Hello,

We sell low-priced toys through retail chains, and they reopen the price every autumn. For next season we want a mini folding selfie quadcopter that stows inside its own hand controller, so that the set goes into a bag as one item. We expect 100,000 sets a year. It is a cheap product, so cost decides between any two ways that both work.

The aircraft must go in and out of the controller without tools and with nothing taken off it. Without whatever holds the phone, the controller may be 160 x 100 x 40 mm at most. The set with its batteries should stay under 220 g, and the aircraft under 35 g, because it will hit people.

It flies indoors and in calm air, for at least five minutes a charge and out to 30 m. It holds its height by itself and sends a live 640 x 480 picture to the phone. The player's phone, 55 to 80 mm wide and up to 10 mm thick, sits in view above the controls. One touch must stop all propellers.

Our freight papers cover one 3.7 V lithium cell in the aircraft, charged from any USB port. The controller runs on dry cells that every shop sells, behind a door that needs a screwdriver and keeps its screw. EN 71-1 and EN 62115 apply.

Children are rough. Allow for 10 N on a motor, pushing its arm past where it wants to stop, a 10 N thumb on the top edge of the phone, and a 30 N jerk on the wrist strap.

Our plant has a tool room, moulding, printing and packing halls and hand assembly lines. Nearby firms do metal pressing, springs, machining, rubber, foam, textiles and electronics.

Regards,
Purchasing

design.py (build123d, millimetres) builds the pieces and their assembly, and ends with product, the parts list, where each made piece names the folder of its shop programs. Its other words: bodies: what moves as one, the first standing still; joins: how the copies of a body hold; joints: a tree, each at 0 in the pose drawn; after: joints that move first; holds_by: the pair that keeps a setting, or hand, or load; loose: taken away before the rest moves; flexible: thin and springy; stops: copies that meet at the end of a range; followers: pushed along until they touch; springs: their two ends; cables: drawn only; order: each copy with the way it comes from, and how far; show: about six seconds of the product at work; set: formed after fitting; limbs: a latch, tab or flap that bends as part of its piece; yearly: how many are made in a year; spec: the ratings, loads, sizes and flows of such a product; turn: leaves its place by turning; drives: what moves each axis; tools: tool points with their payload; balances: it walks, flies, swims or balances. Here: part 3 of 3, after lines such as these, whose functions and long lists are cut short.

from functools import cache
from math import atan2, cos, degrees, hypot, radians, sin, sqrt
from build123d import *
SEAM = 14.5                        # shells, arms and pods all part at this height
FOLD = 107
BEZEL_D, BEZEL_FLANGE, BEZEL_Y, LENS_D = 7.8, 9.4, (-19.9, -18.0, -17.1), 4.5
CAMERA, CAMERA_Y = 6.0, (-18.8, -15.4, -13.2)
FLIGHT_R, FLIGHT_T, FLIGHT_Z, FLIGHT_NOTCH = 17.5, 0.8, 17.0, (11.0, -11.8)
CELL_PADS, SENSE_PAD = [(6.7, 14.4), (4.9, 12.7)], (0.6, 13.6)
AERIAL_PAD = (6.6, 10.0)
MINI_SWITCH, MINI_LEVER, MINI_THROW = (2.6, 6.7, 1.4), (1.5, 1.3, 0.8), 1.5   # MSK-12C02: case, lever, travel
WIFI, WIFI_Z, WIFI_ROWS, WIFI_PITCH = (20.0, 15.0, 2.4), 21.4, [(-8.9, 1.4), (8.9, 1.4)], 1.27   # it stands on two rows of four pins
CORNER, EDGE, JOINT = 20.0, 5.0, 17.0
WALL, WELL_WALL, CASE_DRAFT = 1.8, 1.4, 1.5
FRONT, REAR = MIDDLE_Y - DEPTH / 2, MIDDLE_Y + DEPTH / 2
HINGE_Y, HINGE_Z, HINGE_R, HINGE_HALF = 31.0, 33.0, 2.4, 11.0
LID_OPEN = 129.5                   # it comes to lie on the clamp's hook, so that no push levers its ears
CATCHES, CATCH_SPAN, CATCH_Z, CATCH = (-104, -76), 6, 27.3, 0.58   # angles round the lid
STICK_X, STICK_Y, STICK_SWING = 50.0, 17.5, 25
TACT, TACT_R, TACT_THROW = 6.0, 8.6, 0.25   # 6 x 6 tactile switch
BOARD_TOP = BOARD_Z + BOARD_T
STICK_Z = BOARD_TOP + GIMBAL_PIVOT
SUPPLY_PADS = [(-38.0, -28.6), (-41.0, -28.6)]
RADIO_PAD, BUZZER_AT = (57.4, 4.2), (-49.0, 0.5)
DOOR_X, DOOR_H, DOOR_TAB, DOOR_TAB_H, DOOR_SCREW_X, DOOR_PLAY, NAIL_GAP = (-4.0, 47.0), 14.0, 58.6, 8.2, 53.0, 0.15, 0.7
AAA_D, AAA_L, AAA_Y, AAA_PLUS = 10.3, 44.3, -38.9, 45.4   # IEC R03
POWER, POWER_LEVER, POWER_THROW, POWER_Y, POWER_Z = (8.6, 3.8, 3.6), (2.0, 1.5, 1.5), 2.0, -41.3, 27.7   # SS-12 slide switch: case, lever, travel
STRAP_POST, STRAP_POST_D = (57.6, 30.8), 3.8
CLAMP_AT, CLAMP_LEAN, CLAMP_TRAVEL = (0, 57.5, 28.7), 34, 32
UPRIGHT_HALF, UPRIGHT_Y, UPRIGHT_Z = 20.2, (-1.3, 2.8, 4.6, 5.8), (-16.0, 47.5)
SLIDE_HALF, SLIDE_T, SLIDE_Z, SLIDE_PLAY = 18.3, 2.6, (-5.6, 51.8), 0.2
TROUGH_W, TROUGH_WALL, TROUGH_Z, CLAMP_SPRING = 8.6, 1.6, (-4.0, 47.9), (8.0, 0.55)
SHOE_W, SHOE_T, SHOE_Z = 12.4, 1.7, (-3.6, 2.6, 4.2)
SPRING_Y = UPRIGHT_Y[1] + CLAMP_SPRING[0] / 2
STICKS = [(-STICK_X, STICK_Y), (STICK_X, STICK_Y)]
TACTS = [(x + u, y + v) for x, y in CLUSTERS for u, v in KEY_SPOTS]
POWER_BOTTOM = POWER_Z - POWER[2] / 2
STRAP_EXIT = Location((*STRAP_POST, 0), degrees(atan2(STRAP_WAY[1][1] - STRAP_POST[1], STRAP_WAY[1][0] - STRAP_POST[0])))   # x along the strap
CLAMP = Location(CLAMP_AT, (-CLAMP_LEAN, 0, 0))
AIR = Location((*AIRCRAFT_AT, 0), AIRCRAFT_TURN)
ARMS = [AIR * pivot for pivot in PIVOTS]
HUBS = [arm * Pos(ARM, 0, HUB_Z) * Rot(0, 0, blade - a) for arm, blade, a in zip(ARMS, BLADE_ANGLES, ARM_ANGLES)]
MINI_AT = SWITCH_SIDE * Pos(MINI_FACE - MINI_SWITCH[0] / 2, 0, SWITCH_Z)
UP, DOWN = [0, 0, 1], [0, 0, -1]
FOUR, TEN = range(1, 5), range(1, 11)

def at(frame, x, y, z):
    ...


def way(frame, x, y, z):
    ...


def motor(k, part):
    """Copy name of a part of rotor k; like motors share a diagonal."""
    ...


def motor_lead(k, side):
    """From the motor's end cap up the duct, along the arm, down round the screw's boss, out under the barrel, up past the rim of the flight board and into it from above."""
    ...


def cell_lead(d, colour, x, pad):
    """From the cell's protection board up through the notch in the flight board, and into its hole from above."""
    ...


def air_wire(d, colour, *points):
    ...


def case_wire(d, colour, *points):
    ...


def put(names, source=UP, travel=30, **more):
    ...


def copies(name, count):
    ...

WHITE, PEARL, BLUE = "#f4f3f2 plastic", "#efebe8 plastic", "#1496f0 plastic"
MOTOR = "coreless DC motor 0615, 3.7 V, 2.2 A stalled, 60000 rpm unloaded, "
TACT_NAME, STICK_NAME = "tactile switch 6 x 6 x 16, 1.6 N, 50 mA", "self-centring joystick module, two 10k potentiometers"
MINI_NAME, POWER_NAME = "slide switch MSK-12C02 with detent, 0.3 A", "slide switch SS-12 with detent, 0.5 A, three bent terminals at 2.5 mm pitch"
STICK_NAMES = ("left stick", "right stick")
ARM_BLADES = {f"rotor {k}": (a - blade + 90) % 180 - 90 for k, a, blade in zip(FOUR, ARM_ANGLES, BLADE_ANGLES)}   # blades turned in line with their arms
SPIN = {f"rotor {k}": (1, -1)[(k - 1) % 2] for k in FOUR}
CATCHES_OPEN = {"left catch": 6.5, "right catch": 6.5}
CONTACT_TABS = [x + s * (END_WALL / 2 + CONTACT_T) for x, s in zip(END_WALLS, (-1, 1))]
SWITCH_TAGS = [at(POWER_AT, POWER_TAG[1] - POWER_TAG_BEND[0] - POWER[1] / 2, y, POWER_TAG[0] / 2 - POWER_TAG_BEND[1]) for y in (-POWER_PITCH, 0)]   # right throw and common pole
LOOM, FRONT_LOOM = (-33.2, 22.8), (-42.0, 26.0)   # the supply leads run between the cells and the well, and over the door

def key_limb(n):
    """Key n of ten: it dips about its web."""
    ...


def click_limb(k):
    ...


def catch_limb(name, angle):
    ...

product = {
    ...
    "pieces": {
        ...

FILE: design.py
        "Upper shell": {"folder": "upper_shell", "material": "ABS", "finish": WHITE},
        "Arm": {"folder": "arm", "material": "ABS", "finish": WHITE},
        "Arm cover": {"folder": "arm_cover", "material": "PP", "finish": WHITE},
        "Foot": {"folder": "foot", "material": "silicone", "finish": "#dedbd2 rubber"},
        "Propeller CCW": {"folder": "propeller_ccw", "material": "PP", "finish": BLUE},
        "Propeller CW": {"folder": "propeller_cw", "material": "PP", "finish": BLUE},
        "Lens bezel": {"folder": "lens_bezel", "material": "ABS", "finish": "black plastic"},
        "Flight switch knob": {"folder": "flight_knob", "material": "ABS", "finish": WHITE},
        "Flight board": {"folder": "flight_board", "material": "FR4", "finish": "green plastic"},
        "Foam tape": {"folder": "foam_tape", "material": "foam", "finish": "#e8e4d8 rubber"},
        "Barometer foam": {"folder": "barometer_foam", "material": "foam", "finish": "black rubber"},
        **{f"Motor {hand}": {"bought": MOTOR + hand, "material": "steel", "finish": "nickel", "grams": 1.3} for hand in ("CCW", "CW")},
        **{f"Motor rotor {hand}": {"bought": MOTOR + hand, "material": "steel", "finish": "steel", "grams": 0.45} for hand in ("CCW", "CW")},
        "Camera": {"bought": "camera module 640 x 480, fixed focus, with flexible tail", "finish": "#7a1228 plastic", "grams": 0.3},
        "Wi-Fi module": {"bought": "Wi-Fi video module 2.4 GHz, 3.7 V 0.9 W, on two rows of four pins at 1.27 mm, with a socket for the camera's tail", "finish": "#1d4f91 plastic", "grams": 1.3},
        "Flight cell": {"bought": "lithium-polymer pouch 602025, 3.7 V 220 mAh 30C, with protection circuit and 10k thermistor, three leads, 27 long", "finish": "aluminium", "grams": 5.6},
        "Charge socket": {"bought": "keyed three-pin socket Molex PicoBlade 53048-0310, 1.25 mm pitch, 1 A", "finish": "#efe6cf plastic", "grams": 0.1},
        "Flight switch": {"bought": MINI_NAME, "finish": "steel", "grams": 0.07},
        "Flight switch lever": {"bought": MINI_NAME, "finish": "black plastic", "grams": 0.01},
        "Pivot screw": {"bought": "TAPPING 1.4x8"},
        "Flight board screw": {"bought": "TAPPING 1.4x4"},
        "Lower housing": {"folder": "lower_housing", "material": "ABS", "finish": PEARL},
        "Upper housing": {"folder": "upper_housing", "material": "ABS", "finish": PEARL, "set": True},
        "Battery door": {"folder": "battery_door", "material": "ABS", "finish": PEARL},
        "Lid": {"folder": "lid", "material": "PC", "finish": "clear"},
        "Stick dome": {"folder": "stick_dome", "material": "ABS", "finish": BLUE},
        "Key cluster": {"folder": "key_cluster", "material": "ABS", "finish": BLUE},
        "Power knob": {"folder": "power_knob", "material": "ABS", "finish": BLUE},
        "Control board": {"folder": "control_board", "material": "FR4", "finish": "yellow plastic"},
        "Cell contact": {"folder": "cell_contact", "material": "brass C260", "finish": "nickel", "flexible": True},
        "Cell spring": {"folder": "cell_spring", "material": "spring steel", "finish": "nickel"},
        "Stick module": {"bought": STICK_NAME, "finish": "steel", "grams": 3.6},
        "Stick yoke": {"bought": STICK_NAME, "finish": "white plastic", "grams": 0.3},
        "Stick lever": {"bought": STICK_NAME, "finish": "black plastic", "grams": 0.3},
        "Key switch": {"bought": TACT_NAME, "finish": "black plastic", "grams": 0.25},
        "Key plunger": {"bought": TACT_NAME, "finish": "black plastic", "grams": 0.15},
        "Indicator": {"bought": "red LED 3 mm, 2 V 5 mA, on a 12 mm spacer", "finish": "red plastic", "grams": 0.25},
        "Power switch": {"bought": POWER_NAME, "finish": "steel", "grams": 0.3},
        "Power switch lever": {"bought": POWER_NAME, "finish": "black plastic", "grams": 0.02},
        "AAA cell": {"bought": "CELL AAA", "grams": 11.5},
        "Wrist strap": {"bought": "woven polyester wrist loop, 5 mm", "material": "fabric", "finish": "white fabric", "grams": 0.3},
        "Door screw": {"bought": "ISO7045 M2x6", "finish": "nickel"},
        "Door washer": {"bought": "nylon retaining washer for M2 screws, 4.5 x 0.5", "material": "PA6", "finish": "white plastic", "grams": 0.01},
        "Door nut": {"bought": "ISO4032 M2", "finish": "nickel"},
        "Housing screw": {"bought": "TAPPING 2x6"},
        "Control board screw": {"bought": "TAPPING 2x6"},
        "Clamp upright": {"folder": "clamp_upright", "material": "ABS", "finish": WHITE},
        "Clamp slide": {"folder": "clamp_slide", "material": "ABS", "finish": WHITE},
        "Spring shoe": {"folder": "spring_shoe", "material": "acetal (POM)", "finish": "white plastic"},
        "Clamp spring": {"folder": "clamp_spring", "material": "spring steel", "finish": "#8d8484 steel"},
        "Jaw pad": {"folder": "jaw_pad", "material": "foam", "finish": "#8f8b8d rubber"},
        "Head pad": {"folder": "head_pad", "material": "foam", "finish": "#b9b6b7 rubber"},
        "Shoe screw": {"bought": "ISO4762 M2.5x5", "finish": "nickel"},
        "Shoe nut": {"bought": "ISO4032 M2.5", "finish": "nickel"},
    },
    "bodies": {
        "controller": ["Lower housing-1"],
        "aircraft": ["Lower shell-1", "Upper shell-1", "Lens bezel-1", "Camera-1", "Flight cell-1", "Wi-Fi module-1", "Flight board-1", "Barometer foam-1", "Charge socket-1", "Flight switch-1",
                     "Foam tape-1", *copies("Pivot screw", 4), *copies("Flight board screw", 2)],
        **{f"arm {k}": [f"Arm-{k}", f"Arm cover-{k}", f"Foot-{k}", motor(k, "Motor")] for k in FOUR},
        **{f"rotor {k}": [motor(k, "Motor rotor"), motor(k, "Propeller")] for k in FOUR},
        "flight switch": ["Flight switch lever-1", "Flight switch knob-1"],
        "lid": ["Lid-1"],
        **{f"{name} yoke": [f"Stick yoke-{k}"] for k, name in enumerate(STICK_NAMES, 1)},
        **{name: [f"Stick lever-{k}", f"Stick dome-{k}"] for k, name in enumerate(STICK_NAMES, 1)},
        **{f"plunger {n}": [f"Key plunger-{n}"] for n in TEN},
        "power knob": ["Power switch lever-1", "Power knob-1"],
        "jaw": ["Clamp slide-1", "Spring shoe-1", "Shoe screw-1", "Shoe nut-1", "Head pad-1"],
    },
    "joins": [
        *[[f"Arm-{k}", f"Arm cover-{k}", "snap"] for k in FOUR],
        *[[motor(k, "Motor"), f"{half}-{k}", "press"] for k in FOUR for half in ("Arm", "Arm cover")],   # gripped at both ends, and shut in between them
        *[[f"Foot-{k}", f"Arm cover-{k}", "snap"] for k in FOUR],
        *[[motor(k, "Motor rotor"), motor(k, "Propeller"), "press"] for k in FOUR],
        ["Camera-1", "Lens bezel-1", "glue"],
        ["Foam tape-1", "Lower shell-1", "glue"], ["Flight cell-1", "Foam tape-1", "glue"],
        ["Barometer foam-1", "Flight board-1", "glue"],
        *[[name, "Flight board-1", "solder"] for name in ("Charge socket-1", "Flight switch-1", "Wi-Fi module-1")],
        *[[name, "Control board-1", "solder"] for name in (*copies("Stick module", 2), *copies("Key switch", 10), "Indicator-1")],
        *[[f"Stick lever-{k}", f"Stick dome-{k}", "press"] for k in (1, 2)],
        *[["Upper housing-1", f"Key cluster-{k}", "stake"] for k in (1, 2)],
        *[[f"Cell contact-{k}", "Lower housing-1", "clamp"] for k in (1, 2)],
        ["Cell spring-1", "Cell contact-1", "solder"],
        ["Upper housing-1", "Power switch-1", "stake"],
        ["Lid-1", "Upper housing-1", "snap"],   # by the pips of its hinge, and when shut by its two catches
        *[["Clamp upright-1", f"{half} housing-1", "snap"] for half in ("Lower", "Upper")],
        ["Jaw pad-1", "Clamp upright-1", "glue"], ["Head pad-1", "Clamp slide-1", "glue"],
    ],
    "joints": [
        {"name": "climb", "type": "slide", "on": "controller", "moves": "aircraft", "at": at(AIR, 0, 0, 0), "axis": UP, "range": [0, 70], "loose": True},
        *[{"name": f"fold {k}", "type": "hinge", "on": "aircraft", "moves": f"arm {k}", "at": at(ARMS[k - 1], 0, 0, SEAM), "axis": UP, "range": [0, FOLD],
           "after": ARM_BLADES, "holds_by": ["Lower shell-1", f"Arm-{k}"]} for k in FOUR],
        *[{"name": f"rotor {k}", "type": "hinge", "on": f"arm {k}", "moves": f"rotor {k}", "at": at(HUBS[k - 1], 0, 0, 0), "axis": UP} for k in FOUR],
        {"name": "flight switch", "type": "slide", "on": "aircraft", "moves": "flight switch", "at": at(MINI_AT, 0, 0, 0), "axis": way(MINI_AT, 0, 1, 0), "range": [0, MINI_THROW],
         "holds_by": ["Flight switch-1", "Flight switch lever-1"]},
        # nobody presses the catches first: their ramps bend them in as the lid is pulled
        {"name": "lid", "type": "hinge", "on": "controller", "moves": "lid", "at": [0, HINGE_Y, HINGE_Z], "axis": [-1, 0, 0], "range": [0, LID_OPEN], "after": CATCHES_OPEN, "holds_by": "hand"},
        # let go, each stick is centred by the springs in its module
        *[{"name": axis_name, "type": "hinge", "on": on, "moves": moves, "at": [x, y, STICK_Z], "axis": axis, "range": [-STICK_SWING, STICK_SWING], "holds_by": "hand"}
          for name, (x, y), axes in zip(STICK_NAMES, STICKS, (("throttle", "yaw"), ("pitch", "roll")))
          for axis_name, on, moves, axis in zip(axes, ("controller", f"{name} yoke"), (f"{name} yoke", name), ([-1, 0, 0], [0, 1, 0]))],
        *[{"name": f"plunger {n}", "type": "slide", "on": "controller", "moves": f"plunger {n}", "at": [x, y, BOARD_TOP + 3], "axis": DOWN, "range": [0, TACT_THROW]} for n, (x, y) in zip(TEN, TACTS)],
        {"name": "power", "type": "slide", "on": "controller", "moves": "power knob", "at": [0, POWER_Y, POWER_Z], "axis": [-1, 0, 0], "range": [0, POWER_THROW], "holds_by": ["Power switch-1", "Power switch lever-1"]},
        {"name": "jaw", "type": "slide", "on": "controller", "moves": "jaw", "at": at(CLAMP, 0, SLIDE_T / 2, 20), "axis": way(CLAMP, 0, 0, 1), "range": [0, CLAMP_TRAVEL]},
    ],
    "limbs": [
        *[click_limb(k) for k in FOUR],
        *[key_limb(n) for n in TEN],
        *[catch_limb(name, a) for name, a in zip(CATCHES_OPEN, CATCHES)],
    ],
    "followers": [
        *[{"joint": f"click {k}", "between": [f"click {k}", f"Arm-{k}"], "toward": -1} for k in FOUR],
        *[{"joint": f"plunger {n}", "between": [f"Key plunger-{n}", f"key {n}"], "toward": -1} for n in TEN],
    ],
    "stops": [
        *[{"joint": f"fold {k}", "at": end, "between": [f"Arm-{k}", "Upper shell-1"]} for k in FOUR for end in (0, FOLD)],
        {"joint": "lid", "at": 0, "between": ["Lid-1", "Upper housing-1"]},
        {"joint": "lid", "at": LID_OPEN, "between": ["Lid-1", "Clamp slide-1"]},
        *[{"joint": "power", "at": end, "between": ["Power knob-1", "Upper housing-1"]} for end in (0, POWER_THROW)],
        {"joint": "jaw", "at": 0, "between": ["Clamp slide-1", "Clamp upright-1"]},
        {"joint": "jaw", "at": CLAMP_TRAVEL, "between": ["Spring shoe-1", "Clamp upright-1"]},
    ],
    "springs": [{"copy": "Clamp spring-1", "from": ["jaw", at(CLAMP, 0, SPRING_Y, SHOE_Z[2])], "to": ["controller", at(CLAMP, 0, SPRING_Y, TROUGH_Z[1])]}],
    # hover asks about 0.29 mN m of each motor; full throttle asks 0.5, and lifts about 50 g against the 29 g of the aircraft
    "drives": [{"joint": f"rotor {k}", "by": [motor(k, "Motor"), motor(k, "Motor rotor")], "rated": 0.0003, "peak": 0.0008, "speed": 300000, "brake": False} for k in FOUR],
    "tools": [{"on": "Camera-1", "at": at(AIR, 0, BEZEL_Y[0], SEAM), "payload_kg": 0}],
    # Aircraft rails: VBAT, 3.7 V from the pouch cell, 1.7 A in hover, 4 A at full throttle and 6.6 A with all motors stalled, straight to the four motors;
    #   VSW, the same behind a MOSFET that the flight switch turns on, 0.3 A, for the Wi-Fi module and the regulator; 3.0 V, 40 mA, for controller, sensors, radio and lamps.
    #   CHARGE, 0.2 A up to 4.2 V, from the set's USB charging lead, whose type A plug holds the charger; it lies loose in the box
    #   It plugs into the socket, feeds the cell through a resettable fuse (0.35 A, trips at 0.75), and charges only while the cell's thermistor, on the third pin, reads 0 to 45 C.
    #   Each motor: its own low-side MOSFET and diode, by two leads through its arm. Inertial sensor and barometer: on the flight board's I2C bus.
    #   Camera: its tail plugs into the Wi-Fi module, which stands on the flight board by eight pins (VSW, commands, and six to ground, which carry its heat down). No brakes, encoders or fans.
    # Controller rail: 3 V from two AAA cells, 30 mA, through the power switch (in at its right throw, out at its common pole) to the control board, which reads sticks and keys.
    #   The stop key, in the middle of the right cluster, overrides the others; on it, or on loss of signal, the flight board turns all four MOSFETs off.
    "cables": [
        # each pair of leads is wound half round the screw's boss, and unwinds as its arm folds
        *[motor_lead(k, side) for k in FOUR for side in (1, -1)],
        cell_lead(0.9, "red", 1.2, CELL_PADS[0]), cell_lead(0.9, "black", 0.1, CELL_PADS[1]), cell_lead(0.5, "yellow", -0.9, SENSE_PAD),
        air_wire(0.3, "orange", ((0, CAMERA_Y[2] - 0.6, SEAM + CAMERA / 2), UP), ((0, CAMERA_Y[2] - 0.6, WIFI_Z), UP), ((0, CAMERA_Y[2] + 2.4, WIFI_Z + 2.6), (0, 1, 0)), ((0, 0.4 - WIFI[1] / 2, WIFI_Z + 1.3), (0, 1, 0))),
        air_wire(0.5, "white", ((*AERIAL_PAD, FLIGHT_Z + FLIGHT_T), UP), ((3, 10.6, 21.6), (-1, 0.2, 0)), ((-8, 11.5, 21.6), (-1, -0.4, 0)), ((-14, 3, 21.2), (-0.2, -1, 0))),
        air_wire(0.5, "grey", ((WIFI[0] / 2, 4, WIFI_Z + 0.4), (1, 0, 0)), ((14, 0, 21.6), (0, -1, 0)), ((11, -9, 21.6), (-0.7, -1, 0)), ((3, -14.5, 21.6), (-1, -0.2, 0))),
        case_wire(0.7, "red", ((CONTACT_TABS[1], AAA_Y - 1, 19.4), (0.5, 0, 1)), ((48.8, -40.6, 23), (0, -0.3, 1)), ((45, *FRONT_LOOM), (-1, 0, 0)), ((14, *FRONT_LOOM), (-1, 0, 0)),
                  ((5, POWER_Y, POWER_BOTTOM - 2.4), (-1, 0, 0)), (SWITCH_TAGS[0], (-0.3, -1, 0.5))),
        case_wire(0.7, "red", (SWITCH_TAGS[1], (-0.3, 1, -0.5)), ((-5, POWER_Y, POWER_BOTTOM - 2.4), (-1, 0, 0)), ((-10.5, -37.5, 23.3), (-0.6, 1, 0)), ((-16, *LOOM), (-1, 0, 0)), ((-33, *LOOM), (-1, 0, 0)),
                  ((*SUPPLY_PADS[0], 18), DOWN), ((*SUPPLY_PADS[0], BOARD_TOP), DOWN)),
        case_wire(0.7, "black", ((CONTACT_TABS[0], AAA_Y - 1, 19.4), (-0.6, 1, 0.6)), ((-52.7, -36.2, 21.6), (0.1, 1, 0.5)), ((-48, *LOOM), (1, 0, 0)),
                  ((*SUPPLY_PADS[1], 18), DOWN), ((*SUPPLY_PADS[1], BOARD_TOP), DOWN)),
        case_wire(0.7, "white", ((*RADIO_PAD, BOARD_TOP), UP), ((57.6, 0, 21), (0, -1, 0)), ((60, -8, 21), (0.5, -1, 0)), ((64, -20, 21), (0, -1, 0))),
    ],

    "order": [
        put("Lower housing-1"),
        {"group": "minus contact", "steps": [put("Cell contact-1"), put("Cell spring-1", [1, 0, 0], 10)]},
        put("@minus contact"), put("Cell contact-2"), put("Door nut-1"),
        {"group": "control board", "steps": [
            put("Control board-1"), put("Indicator-1"),
            *[put([f"Key switch-{n}", f"Key plunger-{n}"]) for n in TEN],
            *[put([f"Stick module-{k}", f"Stick yoke-{k}", f"Stick lever-{k}"]) for k in (1, 2)], put(copies("Stick dome", 2))]},
        put("@control board"), put(copies("Control board screw", 4)), put("Wrist strap-1"),
        {"group": "top", "steps": [
            put("Upper housing-1"), put(copies("Key cluster", 2), DOWN), put("Power knob-1", DOWN), put(["Power switch-1", "Power switch lever-1"], DOWN), put("Lid-1", UP, 20)]},
        put("@top", travel=40), put(copies("Housing screw", 6), DOWN),
        {"put": ["AAA cell-1"], "path": [[AAA_L - 1, 0, 0], [0, -20, 0]]}, put("AAA cell-2", [0, -1, 0], 20),
        {"group": "door", "steps": [put("Battery door-1"), put("Door washer-1", [0, 1, 0], 10)]},
        {"put": ["@door"], "turn": {"at": [DOOR_X[0], FRONT + WALL, JOINT], "axis": DOWN, "angle": 6}, "path": [[2, -0.2, 0], [0, -20, 0]]},
        put("Door screw-1", [0, -1, 0], 20),
        {"group": "clamp", "steps": [
            put("Clamp upright-1"), put("Spring shoe-1", way(CLAMP, 0, -1, 0)), put("Clamp spring-1", way(CLAMP, 0, -1, 0)), put("Clamp slide-1", way(CLAMP, 0, 0, 1), 60),
            put("Shoe nut-1", way(CLAMP, 0, -1, 0)), put("Shoe screw-1", way(CLAMP, 0, 1, 0)), put("Jaw pad-1", way(CLAMP, 0, -1, 0)),
            {"put": ["Head pad-1"], "path": [[5 * v for v in way(CLAMP, 0, 0, -1)], [30 * v for v in way(CLAMP, 0, -1, 0)]]}]},
        put("@clamp", [0, 1, 0]),
        *[step for k in FOUR for step in (
            {"group": f"cover {k}", "steps": [put(f"Arm cover-{k}"), put(f"Foot-{k}", DOWN, 10)]},
            {"group": f"arm {k}", "steps": [put(f"Arm-{k}"), put([motor(k, "Motor"), motor(k, "Motor rotor")], DOWN, 20), put(f"@cover {k}", DOWN, 20)]})],
        {"group": "eye", "steps": [put("Lens bezel-1"), put("Camera-1", way(AIR, 0, 1, 0), 10)]},
        {"group": "flight board", "steps": [
            put("Flight board-1"), put("Charge socket-1", DOWN, 10), put(["Flight switch-1", "Flight switch lever-1"], DOWN, 10), put("Barometer foam-1", UP, 10), put("Wi-Fi module-1", UP, 10)]},
        {"group": "aircraft", "steps": [
            put("Lower shell-1"), put("Foam tape-1"), put("Flight cell-1"), put("@eye"), put("Flight switch knob-1"), *[put(f"@arm {k}") for k in FOUR],
            # every lead is soldered, and the camera plugged in, before the upper shell goes on; nothing is tied to that
            put("@flight board"), put(copies("Flight board screw", 2)), put("Upper shell-1"), put(copies("Pivot screw", 4), DOWN, 15),
            put([motor(k, "Propeller") for k in FOUR], UP, 10)]},
        put("@aircraft", travel=40),
    ],
    "show": [
        {"move": {**ARM_BLADES, **CATCHES_OPEN}, "seconds": 0.4},
        {"move": {**{f"fold {k}": FOLD for k in FOUR}, "lid": LID_OPEN}, "seconds": 1.1},
        {"move": {**{f"fold {k}": 0 for k in FOUR}, "lid": 0}, "seconds": 1.1},
        {"move": {**{name: 900 * hand for name, hand in SPIN.items()}, **dict.fromkeys(CATCHES_OPEN, 0), "jaw": CLAMP_TRAVEL, "throttle": STICK_SWING}, "seconds": 0.7, "steady": True},
        {"move": {**{name: 3600 * hand for name, hand in SPIN.items()}, "climb": 70, "jaw": 0, "throttle": 0, "roll": STICK_SWING}, "seconds": 1.5, "steady": True},
        {"move": {**{name: 6120 * hand for name, hand in SPIN.items()}, "climb": 0, "roll": 0}, "seconds": 1.4, "steady": True},
    ],
    "spec": {"grams": 185, "volts": 3.7, "loads": [
        {"joint": "fold 1", "newtons": 10},   # a hand forces an arm against its stop
        {"on": "Clamp upright-1", "newtons": 15, "way": way(CLAMP, 0, 1, 0), "at": at(CLAMP, 0, UPRIGHT_Y[1], UPRIGHT_Z[1])},   # a thumb of 10 N on the top edge of the phone
        {"on": "Lower housing-1", "newtons": 30, "way": way(STRAP_EXIT, 1, 0, 0), "at": [*STRAP_POST, JOINT]}]},   # a jerk on the strap
}
